We have a systems integrator fitting out manipulation labs for a university customer. They want a three-fingered dexterous robot hand, two fingers and a thumb, for arms that sort and turn toys in bins indoors. Figure on 20 hands a year. Fingers have to move sideways as well as curl, and the thumb tip has to get past the middle of the palm. Each digit holds 0.4 kg near its tip, and they do mean with the digit straight out. The hand must also feel touch, at points no more than 25 mm apart on the palm and 15 mm on the fingertips.

It bolts to an ISO 9409-1-50-4-M6 flange. The palm faces straight out from the flange, with the fingers level, because they set it flat on the table with the digits straight and press with up to 50 N. Keep the palm within 85 mm of the flange face, the whole hand under 380 mm end to end with fingers straight, and under 1.8 kg. The lab brings 12 V at up to 25 A and a computer with USB. Their stop button is in the supply, which we can have fused as you like. When it's pressed, the hand has to let go.

Joints will get abused, so a student with hand tools must be able to change one failed drive without scrapping anything around it. Remember what we are: a small prototype workshop with one fitter. We can't make moulds for a run this size, and there's nobody to spend days tuning each hand.

The designer's answer:

**How many joints, and where the drives go**

The worst payload case is a straight digit held level, with 0.4 kg about 71 mm beyond its last joint. The other cases are a finger pushing at stall, 50 N on the palm, and the whole hand hanging on edge from the flange.

I first decide where the drives sit. Tendons from motors in the palm would lighten the fingers, but they have to cross the sideways joint and be tensioned one by one, and a failed drive means restringing. With one fitter and students doing repairs, I put a closed bus servo directly on each joint and let its case be the link. The servo is 46.5 x 28.5 x 34 mm, gives 3.0 N m at stall on 12 V, and contains its gears, encoder and driver. It has no brake, so cutting the supply takes its torque away.

Each finger gets a spread joint and two flexion joints. The flexion axes are 53 mm apart and the tip is 88 mm long. From the edge of the flange disc to the fingertip that makes 346 mm. A third flexion joint would add 53 mm and break the 380 mm limit.

The thumb does need a third. Its swing axis is 66.5 mm off the palm's centre line and its first flexion axis 35.5 mm further out. Folded square across the palm with two flexion joints, the tip stops 66.5 + 35.5 - 88 = 14 mm short of the middle. Leaning the first link in to 110° would take it only 4 mm past. Another 53 mm link takes it 39 mm past. That makes ten servos, or 850 g with horns and idlers.

**What 0.4 kg asks of each joint**

With digit weights estimated at 100 g for a knuckle link, 97 g for a plate link and 45 g for a tip, the thumb's swing joint needs 0.4 x 9.81 x 0.213 = 0.84 N m for the payload and 0.3 for the thumb itself: 1.1 N m. Thumb opposition needs 0.9, a finger's spread joint 0.8, the next joints out 0.6 and the tips 0.3. All are well under stall. I only want to ask 0.6 N m for long periods, though. The four joints above that, the thumb's first two and the fingers' spread joints, therefore have the same servo with 353.5:1 gears in place of 212.6:1. That one stalls at 4.1 N m, so I count on 0.6 x 4.1 / 3.0 = 0.8 N m for long periods, at 0.6 of the speed. The controller caps its current at 2.3 x 3.0 / 4.1 = 1.7 A, so that it too stops at 3.0 N m. The thumb's two joints still ask more than 0.8 N m, so it misses a long hold at full stretch until they get a stronger servo.

At stall a straight finger pushes 3.0 / 0.141 = 21 N at its end. I use that force for the structure.

Every joint is held on both sides, by the horn and by an idler 38 mm away over their faces. A one-sided bracket would put the whole rocking moment on the servo's output bearing. The three knuckles are forks milled from 6061 aluminium, with open slots that slide over the horn bosses. The links are pairs of milled plates, all eight alike. Five M2 screws on an 8 mm radius carry stall torque with 3.0 / (5 x 0.008) = 75 N each. In a printed plate of 2.2 mm that would be 75 / (2 x 2.2) = 17 MPa beside each screw, under which plastic creeps.

The fingertips are printed in PLA, as they need pockets, a cable passage and a sloping pad. Their ears are 4 mm thick, with 2.2 mm left under the sunk heads, and the horn side uses all eight screws. Stall puts 3.0 / (8 x 0.008) = 47 N on each, or 11 MPa, and a long hold at 0.3 N m a tenth of that. The ear on the idler side comes off, because a closed fork can't pass the servo's bosses.

**A palm that bears heat and can be set down**

The core carries three root servos, with the electronics between them. With 212.6:1 gears I estimate that the thumb's root servo would reach 67 °C in the worst hold, and metal that hot burns a hand within seconds. The slower gears need 3.0 / 4.1 = 0.73 of the current and so make 0.54 of the heat, which gives about 25 + 0.54 x 42 = 48 °C in a room at 25 °C. The controller cuts every servo out by 55 °C. PLA softens near there, so core and cover are printed in ABS. The tip servos, whose horns carry PLA, cut out at 50 °C. Four screws clamp each root servo through brass sleeves, which keep the preload off the plastic, and two more enter its side.

With the digits straight, the link plates stay more than 3 mm behind the palm skin, so the palm touches the table first. Under each finger the core's floor runs out as a 3.9 mm lobe. The tray below it holds the sensor board, bedded in epoxy.

An in-line wrist would point the fingers out from the flange, which is the wrong way. A flange on the back of the palm would cover the lid, and the hand would have to come off the arm for every repair. So the neck leaves the wrist face and turns a quarter, and the flange face ends up 73.4 mm from the palm skin.

The adaptor is a PLA print. Hanging on edge, 1.5 kg at about 115 mm, 0.8 kg on the fingers at 294 mm and 0.4 kg on a thumb swung forward, at 141 mm, turn the flange with about 4.6 N m, or 92 N at each of two M6 screws 50 mm apart. They tighten on steel bushes, since PLA creeps under preload. The neck covers the fourth screw place, and a third hole stays empty. In the core, two 6 mm dowels 26 mm apart take about 3.2 N m, or 123 N each. 50 N under a lobe bends the neck with 50 x 0.14 = 7.0 N m, which is 1.1 MPa in its 34 mm square section.

**Touch without a mould**

A soft magnetic skin over magnetometers has no wires in the part that wears. Casting it to shape needs moulds, so I cut flat skins 2 mm thick from cast, magnetised silicone sheet. The palm has 32 chips at 19.6 mm. Each tip has ten, 12 mm apart along it and 8.4 mm across. The pair nearest the joint is 10.4 mm apart, as the board's plug stands lengthwise between the two; without that pair the first 23.5 mm of the pad would have no chips under it. The skins are bonded with silicone adhesive and can be peeled off when worn.

**Ten servos on one supply**

Ten stalled servos draw 23 A, if I leave the cap on four of them out of the sum. The bought power hub takes 10 A and a servo plug 3 A, so I can't chain the power. Four pairs enter through one 8-way socket with 9 A contacts. One feeds the hub and the root servos (6.9 A), one the thumb's outer servos (6.9 A), and one each finger's outer servos (4.6 A). The outside supply fuses each pair. Trunk wires run through the servos' open wiring channels and feed each outer servo by its own tail.

Data runs from servo to servo. Two USB sockets serve the bus converter and the microcontroller that reads the skins. Sensor leads are clamped in the tip and clipped on every link, so each joint has its own loop and no plug is pulled.

**Building and repairing it**

The socket plate goes into the core first, with its wiring made up. Each digit is built on the bench, slid into the core and screwed down. Then come the boards, wrist, palm face and cover. To change a root servo or the first flexion servo, take off cover and tray, unplug the digit, cut its cable tie, lift its supply trunk out of the servos' channels, undo six screws and slide it out; the sleeves stay in the core. The screws in the knuckle's web, which hold the first flexion servo, can be reached once the root servo is out of the fork. The servos further out are freed by unscrewing the plates and tip around them.

**Check against the brief**

- No moulds: met. Structural pieces are printed, milled or cut. 20 a year by one fitter isn't shown: the hours for one hand have to be added up.
- Sideways motion and curl: met, with ±35° of spread, though the two fingers can't both turn fully inward at once, and with both straight, one can do so only while the other is turned away. The fingers' base joints stop at 90°, where the next servo meets the palm's soft edge. Limits are in software, with no hard stops. The controller also needs a rule that keeps the two fingers apart.
- Thumb past the middle: met, by 39 mm. Whether its pad meets the far finger squarely is to be tested.
- 0.4 kg per digit: met for torque, at 1.1 of 3.0 N m. Missed as a long hold at full stretch by the thumb: within 0.8 N m it holds (0.8 - 0.3) / (9.81 x 0.213) = 0.24 kg. A finger's spread joint asks 0.8 N m with 0.4 kg, which is all that I count on. With 212.6:1 gears a finger would hold only 0.28 kg and the thumb 0.14 kg. The temperature is to be tested: all four joints with the slower gears, and the three that ask 0.6 of 0.6 N m, must be proved in a timed hold below 55 °C. Any of the three that fails can take the slower gears, but any of the four needs a stronger servo, which the model doesn't have. The thumb's two need one in any case, unless the buyer wants only short holds, which has yet to be asked.
- Touch spacing: met, at 19.6 of 25 mm on the palm and 12 of 15 mm on the tips.
- Flange: it fits, but on two screws of four. If the printed rim outside a bush splits, the hand can fall. A disc of 63 mm would leave only 1.95 mm there, so it is 70 mm across, which leaves 35 - 25 - 4.55 = 5.45 mm and costs 3.5 mm of length. Knocks and creep there, and in the tongue that the core warms, are still to be worked out. If the PLA fails, the adaptor must be milled from aluminium, and hollowed, as a solid one would add about 0.2 kg and use up the mass limit.
- Palm to flange: met, 73.4 of 85 mm.
- 50 N on the palm: missed at the lobes. The corner of a lobe is the soft place, with an estimated 0.7 mm of give, and the knuckle stands only 25.5 - 21.2 - 3.9 = 0.4 mm above it. The lobe must be stiffer or the gap wider, and then be tested.
- Length: met, 346 of 380 mm. Mass: met, 1.5 to 1.6 of 1.8 kg by estimate.
- 12 V, 25 A: met, 23 A with everything stalled.
- Lets go on stop: the drive torque goes at once, as there are no brakes. How freely the gears turn back under a light toy is to be tested, above all the 353.5:1 gears, as they turn back harder. If a toy stays gripped, the joints need opening springs, which aren't in the model yet.
- Drive changed with hand tools: met, at the price of a cable tie for a root or first flexion servo, and of the stick-on cable clip on the latter's case. The new servo's address, limits and current cap must then be set over USB.
- No days of tuning: to be tested. Servos need addresses, zeros and limits, and the 62 touch points a baseline. A script has to do this, and its time for one hand be measured.

design.py (build123d, millimetres) builds the pieces and their assembly, and ends with product, the parts list, where each made piece names the folder of its shop programs. Part 1 of 2:

FILE: design.py
"""A three-digit research hand with ten bus servos and magnetic touch skin, on its wrist adaptor.

Hand frame: X from the wrist to the fingers, Y toward the thumb, Z from the palm side of the core to the back.
Digit frames: X along the link, Y along the flexion axis, Z toward the back of the digit.
"""
import functools
import math
from collections import defaultdict

from build123d import *


# ---- Skeleton
HAND_HEIGHT = 66.9  # centre line of the palm above the lowest cable tie
ROOT_X, ROOT_Y = 103.5, 43  # spread axes of the two fingers
THUMB_X, THUMB_Y, THUMB_HEADING = 20.5, 66.5, 110  # swing axis of the thumb, and the way its servo points
ROOT_Z = 25.5  # middle of the three root servos
KNUCKLE_REACH, KNUCKLE_DROP = 35.5, 11.5  # from a root axis to the first flexion axis
LINK = 53  # between flexion axes
POSE = {"index": (15, 59, 25), "little": (9, 44.5, 58), "thumb": (13, 28, 59.5, 52)}
SPREAD, SWING, FLEXION, OPPOSITION = (-35, 35), (-45, 45), (-10, 100), (-10, 110)  # limits in the controller
BASE_FLEXION = (-10, 90)  # of the two fingers: at 90 the next servo touches the soft edge of the palm

# ---- Dynamixel XM430-W210 servo: output axis z, horn toward +z, nose toward +x
SERVO_L, SERVO_W, SERVO_H, SERVO_NOSE, SERVO_CHAMFER = 46.5, 28.5, 34, 11.25, 2
SERVO_TAIL = SERVO_L - SERVO_NOSE
SERVO_SEAMS, SERVO_EDGE = (10.5, -8.3), 0.4
LAMP, LAMP_Z = (8, 3.4), -14.5  # status window in the nose
CORNER_FRONT, CORNER_REAR, CORNER_Y = 8, -32, 11  # case screws, 22 x 40
CORNER_BORE, CORNER_SINK, CORNER_THREAD = 4.8, 1.5, 7.5  # they pass through the covers; the thread begins at the seam, in the metal middle body
CORNER_SEAT = SERVO_H / 2 - CORNER_SINK
SPACER_RING = (2.7, 4.6, CORNER_SINK)  # fills the recess under a link plate or a root sleeve, flush with the case
SIDE_X, SIDE_Z, SIDE_THREAD, SIDE_DEPTH = (-4, -28), 6, 3, 3.5  # M2.5, 12 x 24
END_Y = 8  # M2.5 in the end faces
WINDOW_X, WINDOW_Z, WINDOW_L, SOCKET_Y = -14.7, -10.6, 11, 10.75  # two bus sockets, at the ends of the wiring channel
HORN_D, HORN_T, HORN_FACE, HORN_BOSS, HORN_PCD = 20.5, 2, 19, 8, 16  # HN12 horn and idler, 8 x M2 that take 2 of screw at most
SHAFT_D, HORN_GAP = 10, 0.5
STALL_NM, STEADY_NM, SPEED = 3.0, 0.6, 462
# The joints that bear most have the same servo with 353.5:1 gears; the controller caps its current at 1.7 A, so that it too stops at STALL_NM
SLOW_JOINTS = ("thumb swing", "thumb opposition", "index spread", "little spread")
SLOW_STEADY_NM, SLOW_SPEED = 0.8, 276
# At worst, straight and level, the payload asks 1.1 N m of the thumb's root: 2.1 W and about 48 C, under its limit of 55 C.
# Within SLOW_STEADY_NM, for a long life, that pose holds 0.4 kg on a finger and 0.24 kg on the thumb.
PAYLOAD_KG, TIP_FORCE, PALM_FORCE = 0.4, 21, 50  # for each digit; N at stall with a straight finger; N when the arm sets the palm down

# ---- Holes
M2_CLEAR, M2_BORE, M2_SINK = 2.2, 4.2, 4.5
M25_CLEAR, M25_BORE = 2.7, 5
PRINTED_CLEAR = 2.9  # for M2.5
PILOT_22, CLEAR_22, PILOT_29 = 1.8, 2.5, 2.3  # thread-forming screws
PLAY = 0.25  # a side, in printed seats
WASHER, WASHER_BORE = (2.7, 6, 0.5), 6.4  # ISO 7089 M2.5, and its counterbore

# ---- Link plate and knuckle
CHEEK_T, FORK_SLOT = 2.2, 8.4  # an M2 x 4 goes 1.8 into the horn
FORK_ANGLES = (-90, -45, 0, 45, 90)
PLATE_BACK, PLATE_END, PLATE_HALF_HORN, PLATE_HALF_END = 3, 24.5, 10, 15
PLATE_SCREW_X = LINK + CORNER_REAR
FOOT_X, FOOT_H = LINK - SERVO_TAIL, HORN_FACE - SERVO_H / 2
PLATE_SINK = 2.7  # an M2.5 x 14 goes 6 into the middle body from the front, 3.8 from the back
PLATE_WINDOW = ((12.5, -5.5), (17.5, 0), (12.5, 5.5))
WEB_T, KNUCKLE_HALF, KNUCKLE_HALF_HORN, KNUCKLE_BACK, KNUCKLE_FILLET = 2.5, 14, 10.8, 3.4, 5
WEB_OUT = KNUCKLE_REACH - SERVO_W / 2
WEB_IN = WEB_OUT - WEB_T
KNUCKLE_TOP = HORN_FACE + CHEEK_T
FORK_INSIDE = HORN_FACE + 0.05  # slips over horn and idler
FORK_LEAD_IN = 0.5
CHEEK_WINDOW_X, CHEEK_WINDOW_HALF, CHEEK_HUB, CHEEK_WINDOW_DEPTH = 11.3, 10.4, 12.3, 7.5
WEB_HOLES = [(y, -KNUCKLE_DROP - x) for x in SIDE_X for y in (-SIDE_Z, SIDE_Z)]
WEB_WINDOW, WEB_WINDOW_Z = (14, 14), 4.5

# ---- Fingertip
EAR_R, EAR_OUT = 11.5, 23
EAR_SINK = EAR_OUT - HORN_FACE - CHEEK_T
TIP_ROOT, TIP_LENGTH, TIP_WIDTH, TIP_CREASE, TIP_CORNER, TIP_EDGE = 17.5, 70.5, 24.6, 14, 6, 2.2
TIP_END = TIP_ROOT + TIP_LENGTH
PAD_ANGLE = 12.5
PAD = Rot(0, -PAD_ANGLE, 0) * Pos(0, 0, -EAR_R)  # the pad face, tangent to the ears
TIP_WINDOW_X, TIP_WINDOW, TIP_WINDOW_EDGE = 27, (10, 10.5), 0.6
EAR_JOINT_Y, EAR_END, EAR_SEAT = 15, 38, 17.5
EAR_SCREWS = ((23, 4), (32, 4.5))
# The sensor lead passes from the window through a slot, and up a split bore between wedge and ear. The ear's two screws squeeze its jacket
# by 0.2 over 6. It leaves the back 30 from the axis, and the servo's corner sweeps 17
LEAD_D, CLAMP_D, CLAMP_FLARE = 1.8, 1.6, 2.8
CLAMP_X = (EAR_SCREWS[0][0] + EAR_SCREWS[1][0]) / 2
LEAD_SLOT_W, LEAD_SLOT_Z = 3.4, (-3, 5)  # passes a JST SH plug on edge
EAR_HOLES = [45 * k for k in range(8)]  # all take screws on the horn, every second one on the idler
TIP_BOARD_X, TIP_BOARD = 50, (60, 17)
TIP_CHIPS = [(-23, -5.2), (-23, 5.2), *[(x, y) for x in (-11, 1, 13, 25) for y in (-4.2, 4.2)]]  # from the board's middle
TIP_PLUG_X = -24  # its upright socket, 6 x 2.9, stands lengthwise between the first two chips
BOARD_T, SKIN_T, WRAP_T = 1, 2, 1
PALM_CHIP_ROOM, TIP_CHIP_ROOM, BOND_LINE = 2, 2.3, 0.1
TIP_SKIN = ((15.5, 20, 1), (79, 11.6, 1), (79.5, 8, 0.5), (85, 7, 1))  # x, half width, corner
THUMB_WRAP, WRAP_NOTCH = ((20.5, 19, 1), (87.5, 11.6, 5.5)), 4

# ---- Palm; outlines are halves of (x, y, corner radius)
CORE_DEPTH, CORE_HALF, CORE_FRONT, CORE_FLOOR = 47, 59, 105.5, 2.9
COVER_LENGTH, COVER_HALF, COVER_T = 109, 60.5, 3
CORE_HEEL = [(0, 36, 0), (5.5, 36, 3), (5.5, 48, 7), (32, CORE_HALF, 70)]
OUTER_HEEL = [(0, 37.5, 0), (4, 37.5, 1.5), (4, 49, 8.5), (31.7, COVER_HALF, 71.5)]
FLOOR_LOBE = [(119, CORE_HALF, 6), (124, 43, 20), (118, 25, 12), (CORE_FRONT, 19, 3)]
LOBE_T, LOBE_FILLET, LOBE_POCKET, LOBE_POCKET_X = 3.9, 3.5, (16, 24), (90, 108.5)  # the floor under a finger, with two shallow pockets
PALM_SEAM = (0.4, 0.3)  # width and depth of the line down the middle of the skin
PALM_LOBE = [(121.5, CORE_HALF, 8), (128, 43, 22), (121, 24, 16), (CORE_FRONT, 16.5, 5)]
SKIRT_END, SKIRT_H, SKIRT_T, TRAY_T = 67, 6.6, 1.3, 2.4
TRAY_SCREW_X, TRAY_SCREW_Z, TAB_W = 58, 3.4, 14
SEAT_FACE, THUMB_BRIDGE = 79, -27  # where the core ends over the tails of the root servos
THUMB_WALL = 2.5  # under the thumb's side screws
# A root servo is screwed through bridge and floor on four brass sleeves, which take the preload off the plastic. Each ends at the servo's face,
# on a brass ring in its recess: with the screws out, the digit slides from its seat and the sleeves stay in the core.
# The 3.9 N m of a finger at stall is a couple across the servo's 34: 57 N a sleeve, 6 MPa in the core; sleeve and ring slip at 140 N
SLEEVE, SLEEVE_HOLE = (2.7, 4.5, 2.5), 4.6  # upright holes print 0.1 small: a push fit
SLEEVE_TOP, SLEEVE_PROUD = SERVO_H / 2 + SLEEVE[2], 0.2  # the washers clamp the bridge, and stand clear of the floor
TAPPING_DEPTH = 10.2  # for 2.2 x 9.5, from under the head
BAY_REAR, BAY_FRONT, BAY_HALF = 46.6, 104, 26.8
BAY_X = (BAY_REAR + BAY_FRONT) / 2
LEAD_NOTCH = (82, 94.5, 33.4)  # from x, to x, down to z
MUX_POCKET = [(13, -31, 3), (13, -47.5, 3), (33, -56.8, 40), (64.4, -56.8, 8), (64.4, -31, 5)]
MCU_POCKET_X, MCU_POCKET_Y, MCU_POCKET = 56.2, 41.2, (14.5, 15.6)
PORT_Y, PORT_Z, PORT_WAY = -27.3, 23, (14, 32)  # opening in the wrist face, which every plug of the harness passes
LEAD_WAYS = [  # x, y and z limits of the ways between bay and pockets
    ((BAY_REAR, 56), (-38, -20), (38, CORE_DEPTH)),
    ((BAY_REAR, 64.4), (-38, -20), (CORE_FLOOR, 27)),
    ((49.5, 63), (20, 38), (21, 44.3)),  # the microcontroller's plug passes it
    ((13, 36), (-36, PORT_Y + PORT_WAY[0] / 2), (6, 41.4)),  # behind the wrist sockets
]
COVER_SCREWS = [(65, 55.6), (65, -55.6), (99, 26.4), (99, -26.4), (4, 32.3), (4, -33.3), (43, 10.5)]
VENT_X, VENT_PITCH, VENT_Y, VENT, VENT_SLANT = 9.5, 6.4, 11.5, (5.5, 1.8), 55
CHIP_PITCH, CHIP_X = 19.6, 13.5
PALM_CHIPS = [(CHIP_X + CHIP_PITCH * i, CHIP_PITCH * (j - 2.5)) for j in range(6) for i in range(6)
              if not (i == 0 and j in (0, 5) or i == 5 and j in (2, 3))]
PALM_PLUG_X, PALM_PLUG_Y = 81.5, 9.8
PALM_BOARD = [(7, 35.5, 3), (27, 35.5, 3), (27, 55, 3), (117, 55, 4), (117, 24.5, 4), (97.5, 24.5, 4)]

# ---- Interface boards and sockets
PCB_T = 1.6
HUB, HUB_HOLES, HUB_POST, HUB_Z = (57, 48), (51, 42), (6.4, 9), 11
HUB_SOCKET_X, HUB_SOCKET_H = (-2, 4, 10), 6  # JST EH, in two rows of three
HUB_BUS, HUB_TTL = (16, 12.5), (4, 10)  # y and length: the four-pin RS-485 row, and the three-pin row, which stays empty
# The hub is fed from above, by its upright 2-way Mini-Fit inlet; its screw terminal and barrel jack face the front wall of the bay, and stay empty
INLET_AT, INLET, INLET_PITCH, INLET_CELL, INLET_DEPTH = (-2, -18.5), (5.4, 9.6, 12.8), 4.2, 3.8, 10
TERMINAL_AT, TERMINAL, TERMINAL_PITCH = (24, 2), (6.5, 7, 8.5), 3.5
U2D2, U2D2_X, U2D2_RIVETS, U2D2_LIFT = (18, 48, 14.6), -19.3, (11, 30), 3
SH_SOCKET, SH_MOUTH = (6, 4.25, 2.9), (4.4, 3, 2)  # JST SH, side entry
SH_PLUG_OUT, SH_ROOM = 2, 5.8  # how far its plug stands out; room before the mouth for the plug and the bend of its wires
MUX, MUX_X, MUX_Y, MUX_Z, MUX_HOLES = (54.6, 35.6), 39.7, -43.8, 24.9, (49.5, 30.5)  # it stands on edge
MUX_SOCKET_X = (-15.2, -5.1, 5.1, 15.2)
MUX_FACE, MUX_LOW, MUX_TOP = MUX_Y + PCB_T / 2, MUX_Z - MUX[1] / 2, MUX_Z + MUX[1] / 2
MUX_REAR, MUX_FRONT = MUX_X - MUX[0] / 2, MUX_X + MUX[0] / 2
MUX_FORK, MUX_FORK_X, MUX_FORK_GRIP = (4, 6), 21.8, 2.5  # two forks on the cover hold its top edge
MCU, MCU_X, MCU_SLOT, MCU_USB_Z = (17.8, 20.7), 59.2, 30.9, PCB_T + 1.55
USB_C, MICRO_B = (8.25, 2.4, 6.65), (6.85, 1.8, 6.5)  # shells of the standard plugs
C_TONGUE = (6.69, 0.7)  # in a USB-C socket; the plug's springs grip it
C_GRIP, C_GAP, C_EXIT = (12, 6.4, 9.5), 0.45, 5  # angled grip; its gap to the socket; where the lead leaves it
B_GRIP, B_GAP, B_EXIT = (10.6, 7, 11), 1, 7.7
GRIP_L = 13.5
PORT_PLATE, PORT_T, PORT_EAR, PORT_SCREWS = (16.4, 34), 2, 6.5, 37  # socket plate; width of its ears and pitch of their screws
PORT_DEPTH, PORT_RIM, PORT_FLANGE, PORT_BARB, PORT_PLAY = 14, 0.8, 1, 0.5, 0.1  # snap-in sockets
# A 2 x 4 Micro-Fit panel housing goes in from behind, through its maker's cut-out with ear slots and ramp notch. Its shroud stands 8 proud,
# so the plug's latch, which reaches 5 along it, hooks on the ramp 3 short of the plate; latch and ramp face away from the neck.
POWER_PORT, POWER_AT, POWER_L, POWER_PROUD = (6.9, 12.9), (-2.6, 6.5), 16.9, 8  # body; place on the plate
MICRO_FIT_PITCH, MICRO_FIT_CELL, MICRO_FIT_DEPTH = 3, 2.5, 7
POWER_EARS, POWER_STOPS, POWER_RAMP, POWER_NOTCH = (3.9, 16.7), 18.4, (1.4, 1.4, 3), 2  # ramp: height, width, and its catch from the mouth
USB_PORT, USB_AT, USB_MOUTH = (5, 10.6), [(3.6, -9.2), (-3.6, -9.2)], (8.34, 2.56)
PORTS = [(POWER_PORT, POWER_AT), (POWER_EARS, POWER_AT), *[(USB_PORT, at) for at in USB_AT]]

# ---- A cable tie binds bus and sensor lead to a mount on the side of each root servo; a clip grips the sensor lead on each link
TIE_SIDES = {"index": 1, "little": -1, "thumb": 1}
TIE_BUNDLE, TIE_PITCH, TIE_W, TIE_T, TIE_HEAD = 3.4, 2.6, 2.5, 1, (4.7, 5, 3.6)
MOUNT_W, MOUNT_T, MOUNT_TUNNEL, MOUNT_REACH = 6, 2.2, (3.5, 1.2), 6.8  # reach: from its screw to the middle of its bridge
CLIP, CLIP_BORE, CLIP_SLIT, KNUCKLE_CLIP_Z = (6, 8, 0.8), LEAD_D - 0.1, 1.2, 27.5

# ---- Wrist adaptor, for an ISO 9409-1-50-4-M6 flange
TONGUE_L, TONGUE_H = 39, 28.5  # with the cross-section of a servo
TONGUE_TOP = 37.7  # both faces of the socket's roof fall on layers of the print
TONGUE_SCREWS = [(x, y) for x in (9.5, 33.5) for y in (-5, 5)]
TONGUE_LOW = TONGUE_TOP - TONGUE_H
WRIST_SLEEVE = (*SLEEVE[:2], 6)  # through the roof onto each insert, so that the preload stays in metal
# They are lightly pressed into the ABS floor (5 MPa, along its layers) and slip into the tongue; an M4 screw draws them
PIN_X, PIN_D, PIN_L, PIN_SINK, PIN_LEAD_IN = (6.5, 32.5), 6, 20, 0.3, 6.8
PIN_SEAT, PIN_HOLE = 5.98, 6.02  # in the core, and in the tongue
PIN_THREAD, PIN_TAP_DEPTH = 4, 6
PIN_DEPTH = 11.7  # in the tongue
LEAD_EYE_AT, LEAD_EYE = (-35, 34), (3, 5.2, 4.6)  # in the neck's flank, for a 3.6 tie round the three outside leads: radii and width
NECK_W, NECK_R, NECK_LOW, NECK_HIGH, NECK_THROAT = 34, 48, 6, 42, (-9, 51)
INSERT_L, INSERT_HOLE = 5, 3.5  # the hole of its data sheet, 0.5 under its knurl of 4
DISC_X, DISC_Z, DISC_D, DISC_T = -31, 63, 70, 6  # leaves 5.45 of rim outside each bush
FLANGE_PCD, FLANGE_PILOT, M6_CLEAR = 50, 31.5, 6.6
FLANGE_ANGLES, SPARE_ANGLE = (90, 270), 180  # two screws beside the neck; the outer hole stays empty
# Each screw is tightened to 6 N m on a headed steel bush, which slips into its hole and is bonded there, so that the rim carries no hoop stress.
BUSH, BUSH_HEAD, BUSH_HOLE = (6.4, 9, DISC_T), (12, 1), 9.1
DOWEL_D, DOWEL_ANGLE, DOWEL_DEPTH, DRILL_POINT = 6, 315, 8, 1.8  # right through the disc, behind the neck

UP = (Align.CENTER, Align.CENTER, Align.MIN)
DOWN = (Align.CENTER, Align.CENTER, Align.MAX)
FINGER_ROOTS = [Pos(ROOT_X, side * ROOT_Y, ROOT_Z) for side in (1, -1)]
THUMB_ROOT = Pos(THUMB_X, THUMB_Y, ROOT_Z) * Rot(0, 0, THUMB_HEADING)
FLIP = Rot(180, 0, 0)
TAIL_CORNERS = [[turn * Pos(CORNER_REAR, y, 0) for y in (-CORNER_Y, CORNER_Y)] for turn in (Rot(0, 0, 0), FLIP)]  # toward +z, and toward -z
PORT_FACE = Location(Plane((0, PORT_Y, PORT_Z), x_dir=(0, -1, 0), z_dir=(-1, 0, 0)))


def rounded(corners):
    """A sketch through (x, y, corner radius) points."""
    with BuildSketch() as sketch:
        Polygon(*[corner[:2] for corner in corners], align=None)
        for x, y, radius in corners:
            if radius:
                fillet(sketch.vertices().sort_by_distance((x, y, 0))[0], radius)
    return sketch.sketch


def symmetric(half):
    """The same, mirrored about the x axis."""
    return rounded([*[(x, -y, radius) for x, y, radius in half], *half[::-1]])


def polar(radius, angle):
    return radius * math.cos(math.radians(angle)), radius * math.sin(math.radians(angle))


def block(x, y, z):
    """A box between the limits given on each axis."""
    return Solid.make_box(abs(x[1] - x[0]), abs(y[1] - y[0]), abs(z[1] - z[0]), Plane((min(x), min(y), min(z))))


def vent_sketch():
    """Two herringbone rows of slots over the wrist socket."""
    with BuildSketch() as sketch:
        for side in (1, -1):
            with Locations(*[(VENT_X + VENT_PITCH * k, side * VENT_Y) for k in range(5)]):
                SlotOverall(*VENT, rotation=side * VENT_SLANT)
    return sketch.sketch


# ================================================================ Palm

def socket_plate_sketch():
    """A plate with an ear at each end."""
    with BuildSketch() as sketch:
        RectangleRounded(*PORT_PLATE, 1)
        SlotCenterToCenter(PORT_SCREWS, PORT_EAR, rotation=90)
    return sketch.sketch


def gusset_sketch():
    """The cheek along the thumb servo, in that servo's frame; it sweeps back into the side of the palm."""
    side = -SERVO_W / 2
    with BuildSketch() as sketch:
        with BuildLine():
            Polyline((-16, side - 9), (-24, side - 9), (-24, side), (1, side), (1, side - 2.4))
            RadiusArc((1, side - 2.4), (-16, side - 9), -28)
        make_face()
    return sketch.sketch


@functools.cache
def make_palm_core():
    low, high = -SERVO_H / 2 - 0.3, SERVO_H / 2  # a root servo bears on the bridge over its tail
    top, floor = CORE_DEPTH - ROOT_Z, LOBE_T - ROOT_Z
    half, face = SERVO_W / 2, SEAT_FACE - ROOT_X
    with BuildPart() as core:
        extrude(symmetric(CORE_HEEL + [(CORE_FRONT, CORE_HALF, 0)]), CORE_DEPTH)
        extrude(symmetric(CORE_HEEL + FLOOR_LOBE), LOBE_T)
        extrude(THUMB_ROOT * gusset_sketch(), SERVO_H / 2, both=True)

        # Seats of the finger servos: each bears on the outer wall, over a lobe that is blended into the core
        opening = rounded([(face, floor, LOBE_FILLET), (5, floor, 0), (5, top, 0), (face, top, 0)])
        for side, root in zip((1, -1), FINGER_ROOTS):
            inner = -side * (half + PLAY)
            with Locations(root):
                add(block((-SERVO_TAIL - PLAY, 0), (inner, side * half), (low, high)), mode=Mode.SUBTRACT)
            extrude(root * Pos(0, inner) * Rot(90, 0, 0) * opening, 2 * SERVO_W, dir=(0, side, 0), mode=Mode.SUBTRACT)
            add(block(LEAD_NOTCH[:2], (side * 20, side * ROOT_Y), (LEAD_NOTCH[2], CORE_DEPTH)), mode=Mode.SUBTRACT)
            with BuildSketch(Plane.XY.offset(CORE_FLOOR)):
                with Locations(*[(x, side * ROOT_Y) for x in LOBE_POCKET_X]):
                    RectangleRounded(*LOBE_POCKET, 3)
                with Locations((ROOT_X, side * ROOT_Y)):  # way in for the horn's centre screw
                    Rectangle(SERVO_W, 6, align=(Align.MIN, Align.CENTER))
            extrude(amount=LOBE_T - CORE_FLOOR + 0.5, mode=Mode.SUBTRACT)

        # Seat of the thumb servo: it bears on the gusset
        with Locations(THUMB_ROOT):
            add(block((-SERVO_TAIL - PLAY, 5), (-half - 0.05, half + PLAY), (low, high)), mode=Mode.SUBTRACT)
            add(block((-21, 0), (half, 30), (8, high)), mode=Mode.SUBTRACT)  # lead way
            with Locations((0, 0, 4 - ROOT_Z)):
                Cylinder(14, 4.4, align=UP, mode=Mode.SUBTRACT)  # room for the horn
        step = rounded([(-21, 30, 0), (THUMB_BRIDGE, half, 0), (THUMB_BRIDGE, -17, 0), (-17, -17, 5), (-17, -26, 0), (5, -26, 0), (5, 30, 0)])
        extrude(THUMB_ROOT * Pos(0, 0, high) * step, top - high, mode=Mode.SUBTRACT)

        # Bay for the power hub, pockets for multiplexer and microcontroller
        with BuildSketch(Plane.XY.offset(CORE_FLOOR)):
            with Locations((BAY_X, 0)):
                RectangleRounded(BAY_FRONT - BAY_REAR, 2 * BAY_HALF, 2)
            for side in (1, -1):  # corner posts for the cover's screws
                with Locations((BAY_FRONT, side * (BAY_HALF + 0.4))):
                    RectangleRounded(16, 6, 2, mode=Mode.SUBTRACT)
            add(rounded(MUX_POCKET))
            with Locations((MCU_POCKET_X, MCU_POCKET_Y)):
                RectangleRounded(*MCU_POCKET, 2)
        extrude(amount=CORE_DEPTH, mode=Mode.SUBTRACT)
        with BuildSketch():  # window for the palm board's plugs
            with Locations((PALM_PLUG_X, 0)):
                RectangleRounded(15, 32, 2)
        extrude(amount=CORE_FLOOR, mode=Mode.SUBTRACT)
        for limits in LEAD_WAYS:
            add(block(*limits), mode=Mode.SUBTRACT)
        with Locations((BAY_X, 0, CORE_FLOOR)), GridLocations(HUB_HOLES[0], 2 * BAY_HALF - HUB_POST[1], 2, 2):
            Box(*HUB_POST, HUB_Z - CORE_FLOOR, align=UP)
        with BuildSketch(Plane.XY.offset(LOBE_T)):  # room for the knuckles at full spread
            with Locations(*[Pos(ROOT_X, side * ROOT_Y) * Rot(0, 0, -side * (SPREAD[1] + 8)) * Pos(8, 0) for side in (1, -1)]):
                Rectangle(32, 2 * KNUCKLE_HALF_HORN + 2.4)
        extrude(amount=CORE_DEPTH, mode=Mode.SUBTRACT)
        add(block((TRAY_SCREW_X - 4, TRAY_SCREW_X + 7), (1 - CORE_HALF, 10 - CORE_HALF), (CORE_FLOOR, SKIRT_H + 0.5)))  # boss for the tray's side screw
        add(block((CORE_FRONT - TAPPING_DEPTH - 1.5, BAY_FRONT), (-TAB_W / 2 - 2, TAB_W / 2 + 2), (CORE_FLOOR, SKIRT_H + 2)))  # boss for the tray's front screw
        add(block((CORE_FRONT - 1.8, CORE_FRONT), (-TAB_W / 2 - PLAY, TAB_W / 2 + PLAY), (0, SKIRT_H + 0.4)), mode=Mode.SUBTRACT)

        # Card guides; channels for the multiplexer's end sockets, and a trough for its lower plugs
        above_guide = (MUX_Z - SH_SOCKET[0], CORE_DEPTH)
        add(block((MUX_REAR - 1, MUX_REAR + 3), (MUX_Y - 5, MUX_Y + 4), (CORE_FLOOR, above_guide[0])))
        with Locations((MUX_X, MUX_Y, MUX_LOW)):
            Box(MUX[0] + PLAY, PCB_T + 2 * PLAY, CORE_DEPTH, align=UP, mode=Mode.SUBTRACT)
        add(block((MUX_X, MUX_FRONT + PLAY / 2), (MUX_FACE, MUX_FACE + SH_SOCKET[2] + 2 * PLAY), above_guide), mode=Mode.SUBTRACT)
        add(block((MUX_REAR - SH_ROOM, MUX_X), (MUX_FACE, MUX_FACE + 7.2), above_guide), mode=Mode.SUBTRACT)
        add(block((MUX_X, MUX_FRONT - 8), (MUX_FACE, MUX_FACE + 9), (MUX_LOW - SH_ROOM, CORE_FLOOR)), mode=Mode.SUBTRACT)
        with Locations((MCU_X, MCU_POCKET_Y, CORE_DEPTH)):
            Box(PCB_T + 2 * PLAY, MCU[0] + 2 * PLAY, MCU_SLOT, align=DOWN, mode=Mode.SUBTRACT)

        # Wrist: socket for the adaptor's tongue; seat of the socket plate and the opening behind it
        mouth = (-NECK_W / 2 - PLAY, NECK_W / 2 + PLAY)
        add(block((0, TONGUE_L + 0.5), mouth, (TONGUE_LOW - PLAY, TONGUE_TOP)), mode=Mode.SUBTRACT)
        extrude(PORT_FACE * offset(socket_plate_sketch(), PLAY, mode=Mode.PRIVATE), -PORT_T, mode=Mode.SUBTRACT)
        with Locations(PORT_FACE):
            with Locations((PORT_PLATE[0] / 2, 0)):  # the seat runs out at the corner of the heel
                Box(4, PORT_PLATE[1] + 2 * PLAY, PORT_T, align=DOWN, mode=Mode.SUBTRACT)
            Box(*PORT_WAY, PORT_DEPTH, align=DOWN, mode=Mode.SUBTRACT)
            with GridLocations(0, PORT_SCREWS, 1, 2):
                Hole(PILOT_22 / 2, TAPPING_DEPTH)
        extrude(Pos(0, 0, TONGUE_TOP) * vent_sketch(), CORE_DEPTH - TONGUE_TOP, mode=Mode.SUBTRACT)

        # Reliefs over the palm board's magnetometers
        with Locations(*[(x - 1, y) for x, y in PALM_CHIPS]):
            Box(8.6, 5.4, PALM_CHIP_ROOM, align=UP, mode=Mode.SUBTRACT)

        # Screw holes
        for root in (*FINGER_ROOTS, THUMB_ROOT):
            for corners, outside, proud in zip(TAIL_CORNERS, (top, ROOT_Z), (0, SLEEVE_PROUD)):
                with Locations(root), Locations(*corners), Locations((0, 0, outside)):
                    CounterBoreHole(SLEEVE_HOLE / 2, WASHER_BORE / 2, outside - SLEEVE_TOP + proud, outside - high)
        for root in FINGER_ROOTS:  # through both walls; the inner pair stays empty, as no straight driver reaches it
            with Locations(root), Locations(*[Pos(SIDE_X[1], 0, z) * Rot(90, 0, 0) for z in (-SIDE_Z, SIDE_Z)]):
                Cylinder(PRINTED_CLEAR / 2, 2 * (CORE_HALF - ROOT_Y) + 2, mode=Mode.SUBTRACT)
        with Locations(THUMB_ROOT), Locations(*[Pos(SIDE_X[0], -22, z) * Rot(90, 0, 0) for z in (-SIDE_Z, SIDE_Z)]):
            CounterBoreHole(PRINTED_CLEAR / 2, 2.6, 22 - half - THUMB_WALL, 22 - half)
        with Locations(*[(x, y, CORE_DEPTH) for x, y in TONGUE_SCREWS]):
            CounterBoreHole(SLEEVE_HOLE / 2, WASHER_BORE / 2, CORE_DEPTH - TONGUE_TOP - WRIST_SLEEVE[2], CORE_DEPTH - TONGUE_TOP)
        with Locations(*[Pos(x, 0, 0) * FLIP for x in PIN_X]):
            CounterSinkHole(PIN_SEAT / 2, PIN_LEAD_IN / 2, TONGUE_LOW, 90)
        with Locations(*[(x, y, CORE_DEPTH) for x, y in COVER_SCREWS]):
            Hole(PILOT_22 / 2, 9)
        with Locations((BAY_X, 0, HUB_Z)), GridLocations(*HUB_HOLES, 2, 2):
            Hole(PILOT_29 / 2, 8.7)
        with Locations(*tray_screw_places()):
            Hole(PILOT_22 / 2, TAPPING_DEPTH)
    return core.part


def tray_screw_places():
    """Where the heads of the tray's three screws bear."""
    sides = [Pos(TRAY_SCREW_X, side * COVER_HALF, TRAY_SCREW_Z) * Rot(-90 * side, 0, 0) for side in (1, -1)]
    return [*sides, Pos(CORE_FRONT, 0, TRAY_SCREW_Z) * Rot(0, 90, 0)]


def make_back_cover():
    with BuildPart() as cover:
        extrude(symmetric(OUTER_HEEL + [(56, COVER_HALF, 100), (72, CORE_HALF, 100), (COVER_LENGTH, CORE_HALF, 7)]), COVER_T)
        chamfer(cover.faces().sort_by(Axis.Z)[-1].edges(), 0.4)
        with BuildSketch():  # a rim that locates it in the bay
            with Locations((BAY_X - 3.4, 0)):
                RectangleRounded(50, 2 * (BAY_HALF - 0.3), 3)
                RectangleRounded(46, 2 * (BAY_HALF - 2.3), 1, mode=Mode.SUBTRACT)
        extrude(amount=-0.8)
        extrude(vent_sketch(), COVER_T, mode=Mode.SUBTRACT)
        with Locations(*COVER_SCREWS):
            Hole(CLEAR_22 / 2)

        # Reliefs over the root screws and the multiplexer's upper plugs, and forks on its top edge
        with Locations(*[Pos(0, 0, -ROOT_Z) * root for root in (*FINGER_ROOTS, THUMB_ROOT)]), Locations(*TAIL_CORNERS[0]):
            Cylinder(WASHER[1] / 2, 0.4, align=UP, mode=Mode.SUBTRACT)
        edge = MUX_TOP - CORE_DEPTH
        add(block((MUX_X - 9, MUX_X + 19), (MUX_FACE, MUX_FACE + 10), (0, edge + SH_ROOM)), mode=Mode.SUBTRACT)
        with Locations((MUX_X, MUX_Y)), GridLocations(2 * MUX_FORK_X, 0, 2, 1):
            Box(*MUX_FORK, MUX_FORK_GRIP - edge, align=DOWN)
            with Locations((0, 0, edge + 0.2)):
                Box(MUX_FORK[0], PCB_T + 2 * PLAY, 2 * MUX_FORK_GRIP, align=DOWN, mode=Mode.SUBTRACT)
            with Locations(Pos(0, 0, edge - MUX_FORK_GRIP) * Rot(45, 0, 0)):  # lead-in
                Box(MUX_FORK[0], 2.4, 2.4, mode=Mode.SUBTRACT)
    return cover.part


def make_socket_plate():
    """It carries the three sockets, so that the harness is made up on the bench and goes in whole"""
    with BuildPart() as plate:
        with BuildSketch():
            add(socket_plate_sketch())
            for body, at in PORTS:
                with Locations(at):
                    RectangleRounded(body[0] + 2 * PORT_PLAY, body[1] + 2 * PORT_PLAY, 0.5, mode=Mode.SUBTRACT)
            with Locations(POWER_AT), Locations((POWER_PORT[0] / 2, 0)):  # notch for the latch's ramp
                RectangleRounded(2 * (POWER_RAMP[0] + 3 * PORT_PLAY), POWER_NOTCH, 0.3, mode=Mode.SUBTRACT)
            with GridLocations(0, PORT_SCREWS, 1, 2):
                Circle(CLEAR_22 / 2, mode=Mode.SUBTRACT)
        extrude(amount=PORT_T)
    return plate.part


def palm_sketch():
    """The outline of the palm face."""
    return symmetric(OUTER_HEEL + [(SKIRT_END, COVER_HALF, 0), (SKIRT_END, CORE_HALF, 0)] + PALM_LOBE)


def make_palm_tray():
    with BuildPart() as tray:
        extrude(palm_sketch(), -TRAY_T)
        with BuildSketch():  # skirts round the heel
            add(symmetric(OUTER_HEEL + [(SKIRT_END, COVER_HALF, 0)]))
            add(offset(symmetric(CORE_HEEL + [(CORE_FRONT, CORE_HALF, 0)]), COVER_HALF - CORE_HALF - SKIRT_T, kind=Kind.INTERSECTION, mode=Mode.PRIVATE), mode=Mode.SUBTRACT)
        extrude(amount=SKIRT_H)
        for side in (1, -1):  # pads under the side screws
            add(block((TRAY_SCREW_X - 4, TRAY_SCREW_X + 4), (side * CORE_HALF, side * COVER_HALF), (0, SKIRT_H)))
        add(block((CORE_FRONT - 1.8, CORE_FRONT), (-TAB_W / 2, TAB_W / 2), (0, SKIRT_H)))
        with Locations((THUMB_X, THUMB_Y, 3.8)):
            Cylinder(15, SKIRT_H, align=UP, mode=Mode.SUBTRACT)  # room for the thumb's knuckle
        extrude(offset(symmetric(PALM_BOARD), PLAY, mode=Mode.PRIVATE), -BOARD_T - BOND_LINE, mode=Mode.SUBTRACT)
        with Locations(*tray_screw_places()):
            Hole(CLEAR_22 / 2, 2)
    return tray.part


def make_palm_skin():
    with BuildPart() as skin:
        extrude(symmetric(OUTER_HEEL + [(SKIRT_END - 2, COVER_HALF, 1), (SKIRT_END, CORE_HALF, 1)] + PALM_LOBE), SKIN_T)
        Box(2 * CORE_FRONT, *PALM_SEAM, align=UP, mode=Mode.SUBTRACT)
    return skin.part


def make_palm_board():
    with BuildPart() as board:
        extrude(symmetric(PALM_BOARD), BOARD_T)
    return board.part


def make_wrist_adaptor():
    back = DISC_Z + DISC_T
    with BuildPart() as adaptor:
        with BuildSketch(Plane.XZ):  # the neck turns a quarter from the flange to the wrist
            with BuildLine():
                RadiusArc((0, NECK_LOW), (-NECK_R, NECK_LOW + NECK_R), NECK_R)
                Polyline((-NECK_R, NECK_LOW + NECK_R), (-NECK_R, DISC_Z), (NECK_W - NECK_R, DISC_Z))
                ThreePointArc((NECK_W - NECK_R, DISC_Z), NECK_THROAT, (0, NECK_HIGH))
                Line((0, NECK_HIGH), (0, NECK_LOW))
            make_face()
        extrude(amount=NECK_W / 2, both=True)
        with Locations((TONGUE_L / 2, 0, TONGUE_LOW)):
            Box(TONGUE_L, NECK_W, TONGUE_H, align=UP)
        chamfer(adaptor.faces().sort_by(Axis.X)[-1].edges(), 1)
        with Locations((DISC_X, 0, DISC_Z)):
            Cylinder(DISC_D / 2, DISC_T, align=UP)
        with Locations((DISC_X - 1, 0, DISC_Z)):
            Box(NECK_W + 2, NECK_W, 2, align=DOWN)  # ledge at the foot of the neck
        with Locations((DISC_X, 0, back)):
            Cylinder(FLANGE_PILOT / 2 - 0.1, 3, align=UP)
            chamfer(adaptor.faces().sort_by(Axis.Z)[-1].edges(), 0.6)
            with Locations(*[polar(FLANGE_PCD / 2, angle) for angle in FLANGE_ANGLES]):
                Hole(BUSH_HOLE / 2, DISC_T)
            with Locations(polar(FLANGE_PCD / 2, SPARE_ANGLE)):
                Hole(M6_CLEAR / 2, DISC_T)
            with Locations(polar(FLANGE_PCD / 2, DOWEL_ANGLE)):  # takes the arm's locating pin
                Hole(DOWEL_D / 2, DOWEL_DEPTH)
                with Locations((0, 0, -DOWEL_DEPTH)):
                    Cone(0, DOWEL_D / 2, DRILL_POINT, align=DOWN, mode=Mode.SUBTRACT)
        with Locations(*[(x, y, TONGUE_TOP) for x, y in TONGUE_SCREWS]):
            Hole(INSERT_HOLE / 2, INSERT_L + 1.5)  # for M2.5 heat-set inserts
        with Locations(*[Pos(x, 0, TONGUE_LOW) * FLIP for x in PIN_X]):
            CounterSinkHole(PIN_HOLE / 2, PIN_LEAD_IN / 2, PIN_DEPTH, 90)
            with Locations((0, 0, -PIN_DEPTH)):
                Cone(0, PIN_HOLE / 2, DRILL_POINT, align=DOWN, mode=Mode.SUBTRACT)
        with BuildSketch(Plane.YZ.offset(LEAD_EYE_AT[0])):
            with Locations((-NECK_W / 2, LEAD_EYE_AT[1])):
                Circle(LEAD_EYE[1])
                Circle(LEAD_EYE[0], mode=Mode.SUBTRACT)
        extrude(amount=LEAD_EYE[2] / 2, both=True, mode=Mode.SUBTRACT)
    return adaptor.part


# ================================================================ Digits

def fork_sketch(corners, back):
    """A cheek whose open slot slips over the boss of a horn."""
    with BuildSketch() as sketch:
        add(symmetric(corners))
        with Locations((-FORK_SLOT, 0)):
            SlotCenterToCenter(2 * FORK_SLOT, FORK_SLOT, mode=Mode.SUBTRACT)
        fillet([v for v in sketch.vertices() if abs(v.X + back) < 0.01 and abs(abs(v.Y) - FORK_SLOT / 2) < 0.01], 1.5)
    return sketch.sketch


FORK_HOLES = [polar(HORN_PCD / 2, angle) for angle in FORK_ANGLES]


def plate_sketch():
    return fork_sketch([(-PLATE_BACK, PLATE_HALF_HORN, 2), (PLATE_END, PLATE_HALF_END, 3.4)], PLATE_BACK)


def plate_window_sketch():
    return rounded([(x, y, 1.1) for x, y in PLATE_WINDOW])


def make_link_plate():
    """z = 0 bears on the horn; the foot steps down to the case of the next servo."""
    with BuildPart() as plate:
        extrude(Pos(0, 0, -FOOT_H) * plate_sketch(), FOOT_H + CHEEK_T)
        add(block((-PLATE_BACK, FOOT_X), (-PLATE_HALF_END, PLATE_HALF_END), (-FOOT_H, 0)), mode=Mode.SUBTRACT)
        extrude(plate_window_sketch(), CHEEK_T, mode=Mode.SUBTRACT)
        with Locations(*FORK_HOLES):
            Hole(M2_CLEAR / 2)
        with Locations((PLATE_SCREW_X, 0, CHEEK_T)), GridLocations(0, 2 * CORNER_Y, 1, 2):
            CounterBoreHole(M25_CLEAR / 2, M25_BORE / 2, PLATE_SINK)
    return plate.part


def knuckle_sketch():
    return fork_sketch([(-KNUCKLE_BACK, KNUCKLE_HALF_HORN, 2), (14, KNUCKLE_HALF, 20), (WEB_OUT, KNUCKLE_HALF, 0.5)], KNUCKLE_BACK)


def cheek_window_sketch():
    with BuildSketch() as sketch:
        with Locations(((CHEEK_WINDOW_X + WEB_IN) / 2, 0)):
            Rectangle(WEB_IN - CHEEK_WINDOW_X, 2 * CHEEK_WINDOW_HALF)
        Circle(CHEEK_HUB, mode=Mode.SUBTRACT)
        fillet([v for v in sketch.vertices() if abs(v.Y) > CHEEK_WINDOW_HALF - 0.01], 2.2)
        fillet([v for v in sketch.vertices() if abs(v.Y) < CHEEK_WINDOW_HALF - 3], 3)
    return sketch.sketch


def web_window_sketch():
    with BuildSketch() as sketch:
        with Locations((0, WEB_WINDOW_Z)):
            RectangleRounded(*WEB_WINDOW, 3.5)
    return sketch.sketch


def make_knuckle():
    """A fork on a root servo; its web carries the first flexion servo, square to it."""
    with BuildPart() as knuckle:
        extrude(knuckle_sketch(), KNUCKLE_TOP, both=True)
        with BuildSketch(Plane.XZ):
            RectangleRounded(2 * WEB_IN, 2 * FORK_INSIDE, KNUCKLE_FILLET)
            with Locations((-KNUCKLE_BACK, 0)), GridLocations(0, 2 * FORK_INSIDE, 1, 2):
                RegularPolygon(FORK_LEAD_IN, 4)
        extrude(amount=KNUCKLE_HALF + 1, both=True, mode=Mode.SUBTRACT)
        for face in (Pos(0, 0, KNUCKLE_TOP), Rot(180, 0, 0) * Pos(0, 0, KNUCKLE_TOP)):
            extrude(face * cheek_window_sketch(), -CHEEK_WINDOW_DEPTH, mode=Mode.SUBTRACT)
            with Locations(face), Locations(*FORK_HOLES):
                CounterSinkHole(M2_CLEAR / 2, M2_SINK / 2, CHEEK_T, 90)
        extrude(Plane.YZ.offset(WEB_IN) * web_window_sketch(), WEB_T, mode=Mode.SUBTRACT)
        with Locations(Plane.YZ.offset(WEB_OUT)), Locations(*WEB_HOLES):
            Hole(M25_CLEAR / 2, WEB_T)
    return knuckle.part


@functools.cache
def tip_body():
    """Wedge and both ears, before the removable ear is parted from it."""
    taper = (EAR_OUT - TIP_WIDTH / 2) / (TIP_END - TIP_CREASE)
    rear = -EAR_R - 2
    with BuildPart() as tip:
        plan = symmetric([(rear, EAR_OUT + taper * (TIP_CREASE - rear), 0), (TIP_END, TIP_WIDTH / 2, TIP_CORNER)])
        extrude(Pos(0, 0, EAR_R) * plan, -3 * EAR_R)
        split(bisect_by=Plane(PAD))
        pad = min(tip.faces(), key=lambda face: face.normal_at().Z)
        fillet([edge for edge in pad.edges() if edge.center().X > 0], TIP_EDGE)
        with BuildSketch(Plane.XZ):
            with BuildLine():
                heel = polar(EAR_R, PAD_ANGLE - 90)
                ThreePointArc((0, EAR_R), (-EAR_R, 0), heel)
                Polyline(heel, (TIP_END + 1, heel[1]), (TIP_END + 1, EAR_R), (0, EAR_R))
            make_face()
        extrude(amount=EAR_OUT, both=True, mode=Mode.INTERSECT)
        with BuildSketch(Plane.XZ):  # the fork, with a bevel on the back of its root
            Polygon((rear, rear), (TIP_ROOT, rear), (TIP_ROOT, EAR_R - 2.5), (TIP_ROOT + 3.5, EAR_R + 1), (rear, EAR_R + 1), align=None)
        extrude(amount=HORN_FACE, both=True, mode=Mode.SUBTRACT)
        for side in (1, -1):
            with Locations(Rot(-90 * side, 0, 0) * Pos(0, 0, EAR_OUT)):
                Hole(HORN_BOSS / 2 + PLAY, EAR_OUT - HORN_FACE)
                with PolarLocations(HORN_PCD / 2, len(EAR_HOLES)):
                    CounterBoreHole(M2_CLEAR / 2 + 0.1, M2_BORE / 2, EAR_SINK, EAR_OUT - HORN_FACE)
        with Locations((CLAMP_X, -EAR_JOINT_Y, EAR_R)):  # the lead's clamp, half in the wedge and half in the ear
            CounterSinkHole(CLAMP_D / 2, CLAMP_FLARE / 2, EAR_R, 90)
    return tip.part


def make_fingertip():
    with BuildPart() as tip:
        add(tip_body())
        add(block((-2 * EAR_R, EAR_END + 0.2), (-2 * EAR_OUT, -EAR_JOINT_Y), (-2 * EAR_R, 2 * EAR_R)), mode=Mode.SUBTRACT)
        with Locations(PAD), Locations((TIP_BOARD_X, 0)):  # seat of the sensor board, and room for its chips
            Box(TIP_BOARD[0] + 2 * PLAY, TIP_BOARD[1] + 2 * PLAY, BOARD_T, align=UP, mode=Mode.SUBTRACT)
            Box(TIP_BOARD[0] - 3, TIP_BOARD[1] - 3, BOARD_T + TIP_CHIP_ROOM, align=UP, mode=Mode.SUBTRACT)
        with Locations((TIP_WINDOW_X, 0)):  # window for the board's plug
            Box(*TIP_WINDOW, 2 * EAR_R, mode=Mode.SUBTRACT)
        chamfer(tip.faces().sort_by(Axis.Z)[-1].inner_wires()[0].edges(), TIP_WINDOW_EDGE)
        add(block((CLAMP_X - LEAD_SLOT_W / 2, CLAMP_X + LEAD_SLOT_W / 2), (-EAR_JOINT_Y, 0), LEAD_SLOT_Z), mode=Mode.SUBTRACT)
        with Locations(*[Pos(x, -EAR_JOINT_Y, z) * Rot(90, 0, 0) for x, z in EAR_SCREWS]):
            Hole(PILOT_22 / 2, 8)
    return tip.part


def make_tip_ear():
    """The ear on the idler: it screws on, because a closed fork can't pass the bosses of the servo."""
    with BuildPart() as ear:
        add(tip_body())
        add(block((-2 * EAR_R, EAR_END), (-2 * EAR_OUT, -EAR_JOINT_Y), (-2 * EAR_R, 2 * EAR_R)), mode=Mode.INTERSECT)
        with Locations(*[Pos(x, -EAR_OUT, z) * Rot(90, 0, 0) for x, z in EAR_SCREWS]):
            CounterBoreHole(CLEAR_22 / 2, 2.3, EAR_OUT - EAR_SEAT)
    return ear.part


def make_thumb_fingertip():
    """The thumb's horns face the other way, and the ear that carries the torque is the one in one piece with the wedge."""
    with BuildPart() as tip:
        add(make_fingertip())
        mirror(about=Plane.XZ, mode=Mode.REPLACE)
    return tip.part


def make_thumb_ear():
    with BuildPart() as ear:
        add(make_tip_ear())
        mirror(about=Plane.XZ, mode=Mode.REPLACE)
    return ear.part


def make_tip_board():
    with BuildPart() as board:
        with BuildSketch():
            RectangleRounded(*TIP_BOARD, 2)
        extrude(amount=BOARD_T)
    return board.part


def make_tip_skin():
    with BuildPart() as skin:
        extrude(symmetric(TIP_SKIN), SKIN_T)
    return skin.part


def make_thumb_wrap():
    """The matt rubber facing on the back of the thumb."""
    with BuildPart() as wrap:
        with BuildSketch():
            add(symmetric(THUMB_WRAP))
            with Locations((CLAMP_X, EAR_JOINT_Y + WRAP_NOTCH)):  # notch for the sensor lead
                SlotCenterToCenter(2 * WRAP_NOTCH, WRAP_NOTCH, rotation=90, mode=Mode.SUBTRACT)
        extrude(amount=WRAP_T)
    return wrap.part


# ================================================================ Bought units

SERVO_SIDE_HOLES = [Pos(x, side * SERVO_W / 2, z) * Rot(-90 * side, 0, 0) for side in (1, -1) for x in SIDE_X for z in (-SIDE_Z, SIDE_Z)]
SERVO_SPARE_HOLES = [
    *[Pos(SERVO_NOSE, y, SIDE_Z) * Rot(0, 90, 0) for y in (-END_Y, END_Y)],
    *[Pos(-SERVO_TAIL, y, z) * Rot(0, -90, 0) for y in (-END_Y, END_Y) for z in (-SIDE_Z, SIDE_Z)],
    *[Pos(-CORNER_FRONT, y, SERVO_H / 2) for y in (-CORNER_Y, CORNER_Y)],
]
NOSE_CORNERS = [turn * Pos(CORNER_FRONT, y, SERVO_H / 2) for turn in (Rot(0, 0, 0), FLIP) for y in (-CORNER_Y, CORNER_Y)]
CORNER_THREADS = [corner * Pos(0, 0, abs(seam)) for corners, seam in zip(TAIL_CORNERS, SERVO_SEAMS) for corner in corners]
HORN_HOLES = [Pos(*polar(HORN_PCD / 2, 45 * k), HORN_FACE) for k in range(8)]

def make_servo_case():
    recess = HORN_FACE - HORN_T - HORN_GAP
    with BuildPart() as case:
        with BuildSketch() as plan:
            with Locations((SERVO_NOSE - SERVO_L / 2, 0)):
                Rectangle(SERVO_L, SERVO_W)
            chamfer(plan.vertices(), SERVO_CHAMFER)
        extrude(amount=SERVO_H / 2, both=True)
        chamfer(case.faces().filter_by(Plane.XY).edges(), SERVO_EDGE)
        for z in SERVO_SEAMS:
            with BuildSketch(Plane.XY.offset(z)):
                add(plan.sketch)
                offset(amount=-0.25, kind=Kind.INTERSECTION, mode=Mode.SUBTRACT)
            extrude(amount=0.3, mode=Mode.SUBTRACT)
        with Locations(Pos(0, 0, recess), Rot(180, 0, 0) * Pos(0, 0, recess)):
            Cylinder(HORN_D / 2 + 0.25, HORN_T, align=UP, mode=Mode.SUBTRACT)
        with Locations((0, 0, recess)):
            Hole(SHAFT_D / 2 + 0.03, 8)
        with Locations((0, 0, -recess)):  # the idler's bearing and hollow cap
            Cylinder(HORN_BOSS / 2, HORN_GAP + HORN_T + 1, align=DOWN)
            Cylinder(2.5, HORN_GAP + HORN_T + 1, align=DOWN, mode=Mode.SUBTRACT)
        with BuildSketch(Plane.XY.offset(WINDOW_Z)):  # the wiring channel lies open
            with Locations((WINDOW_X, 0)):
                Rectangle(WINDOW_L, SERVO_W)
            Circle(HORN_D / 2 + 1, mode=Mode.SUBTRACT)
        extrude(amount=-SERVO_H / 2, mode=Mode.SUBTRACT)
        with Locations((WINDOW_X, 0, WINDOW_Z)), GridLocations(0, SERVO_W, 1, 2):
            Box(WINDOW_L, SERVO_W - 2 * SOCKET_Y, 4, mode=Mode.SUBTRACT)
        with Locations((SERVO_NOSE, 0, LAMP_Z)):
            Box(1.6, *LAMP, mode=Mode.SUBTRACT)
        for corners, seam in zip(TAIL_CORNERS, SERVO_SEAMS):
            with Locations(*corners), Locations((0, 0, SERVO_H / 2)):
                CounterBoreHole(M25_CLEAR / 2, CORNER_BORE / 2, CORNER_SINK, SERVO_H / 2 - abs(seam))
        with Locations(*CORNER_THREADS):
            Cylinder(1.25, CORNER_THREAD, align=DOWN, mode=Mode.SUBTRACT)
        with Locations(*NOSE_CORNERS):  # these four case screws never come out, and are drawn as part of the case
            Hole(CORNER_BORE / 2, CORNER_SINK)
            with Locations((0, 0, -CORNER_SINK)):
                Cone(2.2, 1.8, CORNER_SINK - 0.2, align=UP)
        with BuildSketch(*[Plane(corner) for corner in NOSE_CORNERS]):
            RegularPolygon(0.75, 6, major_radius=False)
        extrude(amount=-1, mode=Mode.SUBTRACT)
        with Locations(*SERVO_SIDE_HOLES, *SERVO_SPARE_HOLES):
            Hole(1.25, SIDE_DEPTH)
    return case.part


def make_servo_horn():
    with BuildPart() as horn:
        with Locations((0, 0, HORN_FACE)):
            Cylinder(HORN_D / 2, HORN_T, align=DOWN)
            Cylinder(SHAFT_D / 2, HORN_T + 8, align=DOWN)
            Cylinder(HORN_BOSS / 2, 1.9, align=UP)
            Cylinder(2.4, 3.2, align=UP)  # head of the centre screw
        chamfer(horn.faces().sort_by(Axis.Z)[-1].edges(), 0.4)
        with BuildSketch(Plane.XY.offset(HORN_FACE + 3.2)):
            RegularPolygon(1, 6, major_radius=False)
        extrude(amount=-1, mode=Mode.SUBTRACT)
        with Locations(*HORN_HOLES):
            Hole(1, HORN_T)
    return horn.part


def make_servo_idler():
    with BuildPart() as idler:
        with Locations((0, 0, HORN_FACE)):
            Cylinder(HORN_D / 2, HORN_T, align=DOWN)
            Hole(HORN_BOSS / 2 + 0.03)
        with Locations(*HORN_HOLES):
            Hole(1, HORN_T)
    return idler.part


def make_power_hub():
    with BuildPart() as hub:
        with BuildSketch():
            RectangleRounded(*HUB, 3)
            with GridLocations(*HUB_HOLES, 2, 2):
                Circle(1.6, mode=Mode.SUBTRACT)
            with Locations((U2D2_X, 0)), GridLocations(*U2D2_RIVETS, 2, 2):
                Circle(1.5, mode=Mode.SUBTRACT)
        extrude(amount=PCB_T)
        for y, length in (HUB_BUS, HUB_TTL):
            with Locations(*[(x, y, PCB_T) for x in HUB_SOCKET_X]):
                Box(4.6, length, HUB_SOCKET_H, align=UP)
            with Locations(*[(x, y, PCB_T + 2) for x in HUB_SOCKET_X]):
                Box(3.2, length - 1.5, HUB_SOCKET_H, align=UP, mode=Mode.SUBTRACT)
        with Locations((*INLET_AT, PCB_T)):
            Box(*INLET, align=UP)
            with Locations((0, 0, INLET[2])), GridLocations(0, INLET_PITCH, 1, 2):
                Box(INLET_CELL, INLET_CELL, INLET_DEPTH, align=DOWN, mode=Mode.SUBTRACT)
        with Locations((*TERMINAL_AT, PCB_T)):  # screw terminal
            Box(*TERMINAL, align=UP)
            with Locations(Pos(TERMINAL[0] / 2, 0, 2.5) * Rot(0, 90, 0)), GridLocations(0, TERMINAL_PITCH, 1, 2):
                Hole(1.1, TERMINAL[0] / 2)
        with Locations((21, -9, PCB_T)):  # barrel jack
            Box(14, 9, 11, align=UP)
        with Locations((9, -19.5, PCB_T)):  # power switch
            Box(13, 9, 13, align=UP)
        with Locations((-1, -8, PCB_T)):  # bulk capacitor
            Cylinder(3.2, 8, align=UP)
    return hub.part


def make_bus_converter():
    with BuildPart() as converter:
        with BuildSketch(Plane.XY.offset(U2D2_LIFT)):
            RectangleRounded(*U2D2[:2], 3)
        extrude(amount=U2D2[2])
        with GridLocations(*U2D2_RIVETS, 2, 2):  # its four push rivets, which spread under the hub
            Cylinder(2.2, U2D2_LIFT, align=UP)
            Cylinder(1.5, PCB_T + 1, align=DOWN)
        with Locations((0, -U2D2[1] / 2, U2D2_LIFT + 5)):  # micro USB
            Box(MICRO_B[0] + 0.05, 2 * (MICRO_B[2] - B_GAP), MICRO_B[1] + 0.05, mode=Mode.SUBTRACT)
        with Locations((0, 12, U2D2_LIFT + U2D2[2])):  # RS-485 socket
            Box(4, 11, 12, mode=Mode.SUBTRACT)
    return converter.part


def sh_socket():
    """A JST SH socket on a board's edge: its mouth lies in y = 0 and opens toward +y."""
    with BuildPart() as socket:
        Box(*SH_SOCKET, align=(Align.CENTER, Align.MAX, Align.MIN))
        with Locations((0, 0, SH_SOCKET[2] / 2)):
            Box(*SH_MOUTH, align=(Align.CENTER, Align.MAX, Align.CENTER), mode=Mode.SUBTRACT)
    return socket.part


def make_multiplexer():
    socket = sh_socket()
    with BuildPart() as mux:
        Box(*MUX, PCB_T, align=UP)
        with GridLocations(*MUX_HOLES, 2, 2):
            Hole(1.65)
        for turn in (0, 180):  # four channels on each long edge, and the main bus at each end
            with Locations(Rot(0, 0, turn)), Locations(*[Pos(x, MUX[1] / 2, PCB_T) for x in MUX_SOCKET_X], Pos(MUX[0] / 2, 0, PCB_T) * Rot(0, 0, -90)):
                add(socket)
        with Locations((0, 0, PCB_T)):
            Box(7.8, 4.4, 1.1, align=UP)
    return mux.part


def make_microcontroller():
    socket = sh_socket()
    with BuildPart() as board:
        Box(*MCU, PCB_T, align=UP)
        with BuildSketch(Plane.XZ.offset(MCU[1] / 2)):  # USB-C socket
            with Locations((0, MCU_USB_Z)):
                SlotOverall(9, 3.3)
                SlotOverall(*USB_MOUTH, mode=Mode.SUBTRACT)
                Rectangle(*C_TONGUE)
        extrude(amount=-7.3)
        with Locations((0, 7.3 - MCU[1] / 2, MCU_USB_Z)):  # its back wall
            Box(USB_MOUTH[0], 1, USB_MOUTH[1] + 0.2)
        with Locations((0, 0.5, PCB_T)):
            Box(5, 5, 0.9, align=UP)
        with Locations((0, MCU[1] / 2, PCB_T)):
            add(socket)
    return board.part


def make_power_socket():
    """The plate's front is z = 0: a stop at each end bears behind it and a sprung ear catches before it. The latch's ramp is on +x."""
    side, end, ear = POWER_PORT[0] / 2, POWER_PORT[1] / 2, POWER_EARS[1] / 2
    catch = POWER_PROUD - POWER_RAMP[2]
    with BuildPart() as socket:
        with BuildSketch(Plane.XY.offset(POWER_PROUD)):
            RectangleRounded(*POWER_PORT, 0.5)
        extrude(amount=-POWER_L)
        with BuildSketch(Plane.YZ):
            Polygon((end, POWER_PROUD - 1), (end, POWER_PROUD - 3), (ear - 0.8, PORT_PLAY), (ear - 0.8, 0.5 - PORT_T), (ear - PORT_PLAY, 0.5 - PORT_T),
                    (ear - PORT_PLAY, PORT_PLAY), (ear + PORT_PLAY + PORT_BARB, PORT_PLAY), align=None)
            mirror(about=Plane.YZ)
        extrude(amount=POWER_EARS[0] / 2 - 0.2, both=True)
        with Locations((0, 0, -PORT_T)):
            Box(POWER_EARS[0], POWER_STOPS, 1.5, align=DOWN)
        with BuildSketch(Plane.XZ):
            Polygon((side, POWER_PROUD - 0.3), (side, catch), (side + POWER_RAMP[0], catch), (side + POWER_RAMP[0], catch + 0.4), align=None)
        extrude(amount=POWER_RAMP[1] / 2, both=True)
        with Locations((0, 0, POWER_PROUD)), GridLocations(MICRO_FIT_PITCH, MICRO_FIT_PITCH, 2, 4):
            Box(MICRO_FIT_CELL, MICRO_FIT_CELL, MICRO_FIT_DEPTH, align=DOWN, mode=Mode.SUBTRACT)
    return socket.part


def make_panel_socket(body, mouth, corner):
    """The flange bears on z = 0; a sprung barb at each end catches behind the plate."""
    end, catch = body[1] / 2, -PORT_T - PORT_PLAY
    with BuildPart() as socket:
        with BuildSketch():
            RectangleRounded(body[0] + 2 * PORT_RIM, body[1] + 2 * PORT_RIM, 1)
        extrude(amount=PORT_FLANGE)
        with BuildSketch():
            RectangleRounded(*body, 0.5)
        extrude(amount=-PORT_DEPTH)
        with BuildSketch(Plane.YZ):
            Polygon((end, catch), (end, catch - 3), (end + PORT_BARB, catch), align=None)
            mirror(about=Plane.YZ)
        extrude(amount=1.5, both=True)
        with BuildSketch(Plane.XY.offset(PORT_FLANGE)):
            RectangleRounded(*sorted(mouth), corner)
        extrude(amount=-7, mode=Mode.SUBTRACT)
    return socket.part


def make_angled_plug(shell, grip, tongue=None):
    """The grip's front lies on z = 0; the lead leaves it toward -x."""
    with BuildPart() as plug:
        with BuildSketch():
            SlotOverall(*shell[:2])
            if tongue:
                Rectangle(*tongue, mode=Mode.SUBTRACT)
        extrude(amount=shell[2])
        with BuildSketch():
            with Locations(((grip[0] - GRIP_L) / 2, 0)):
                RectangleRounded(GRIP_L, grip[1], 2)
        extrude(amount=-grip[2])
    return plug.part
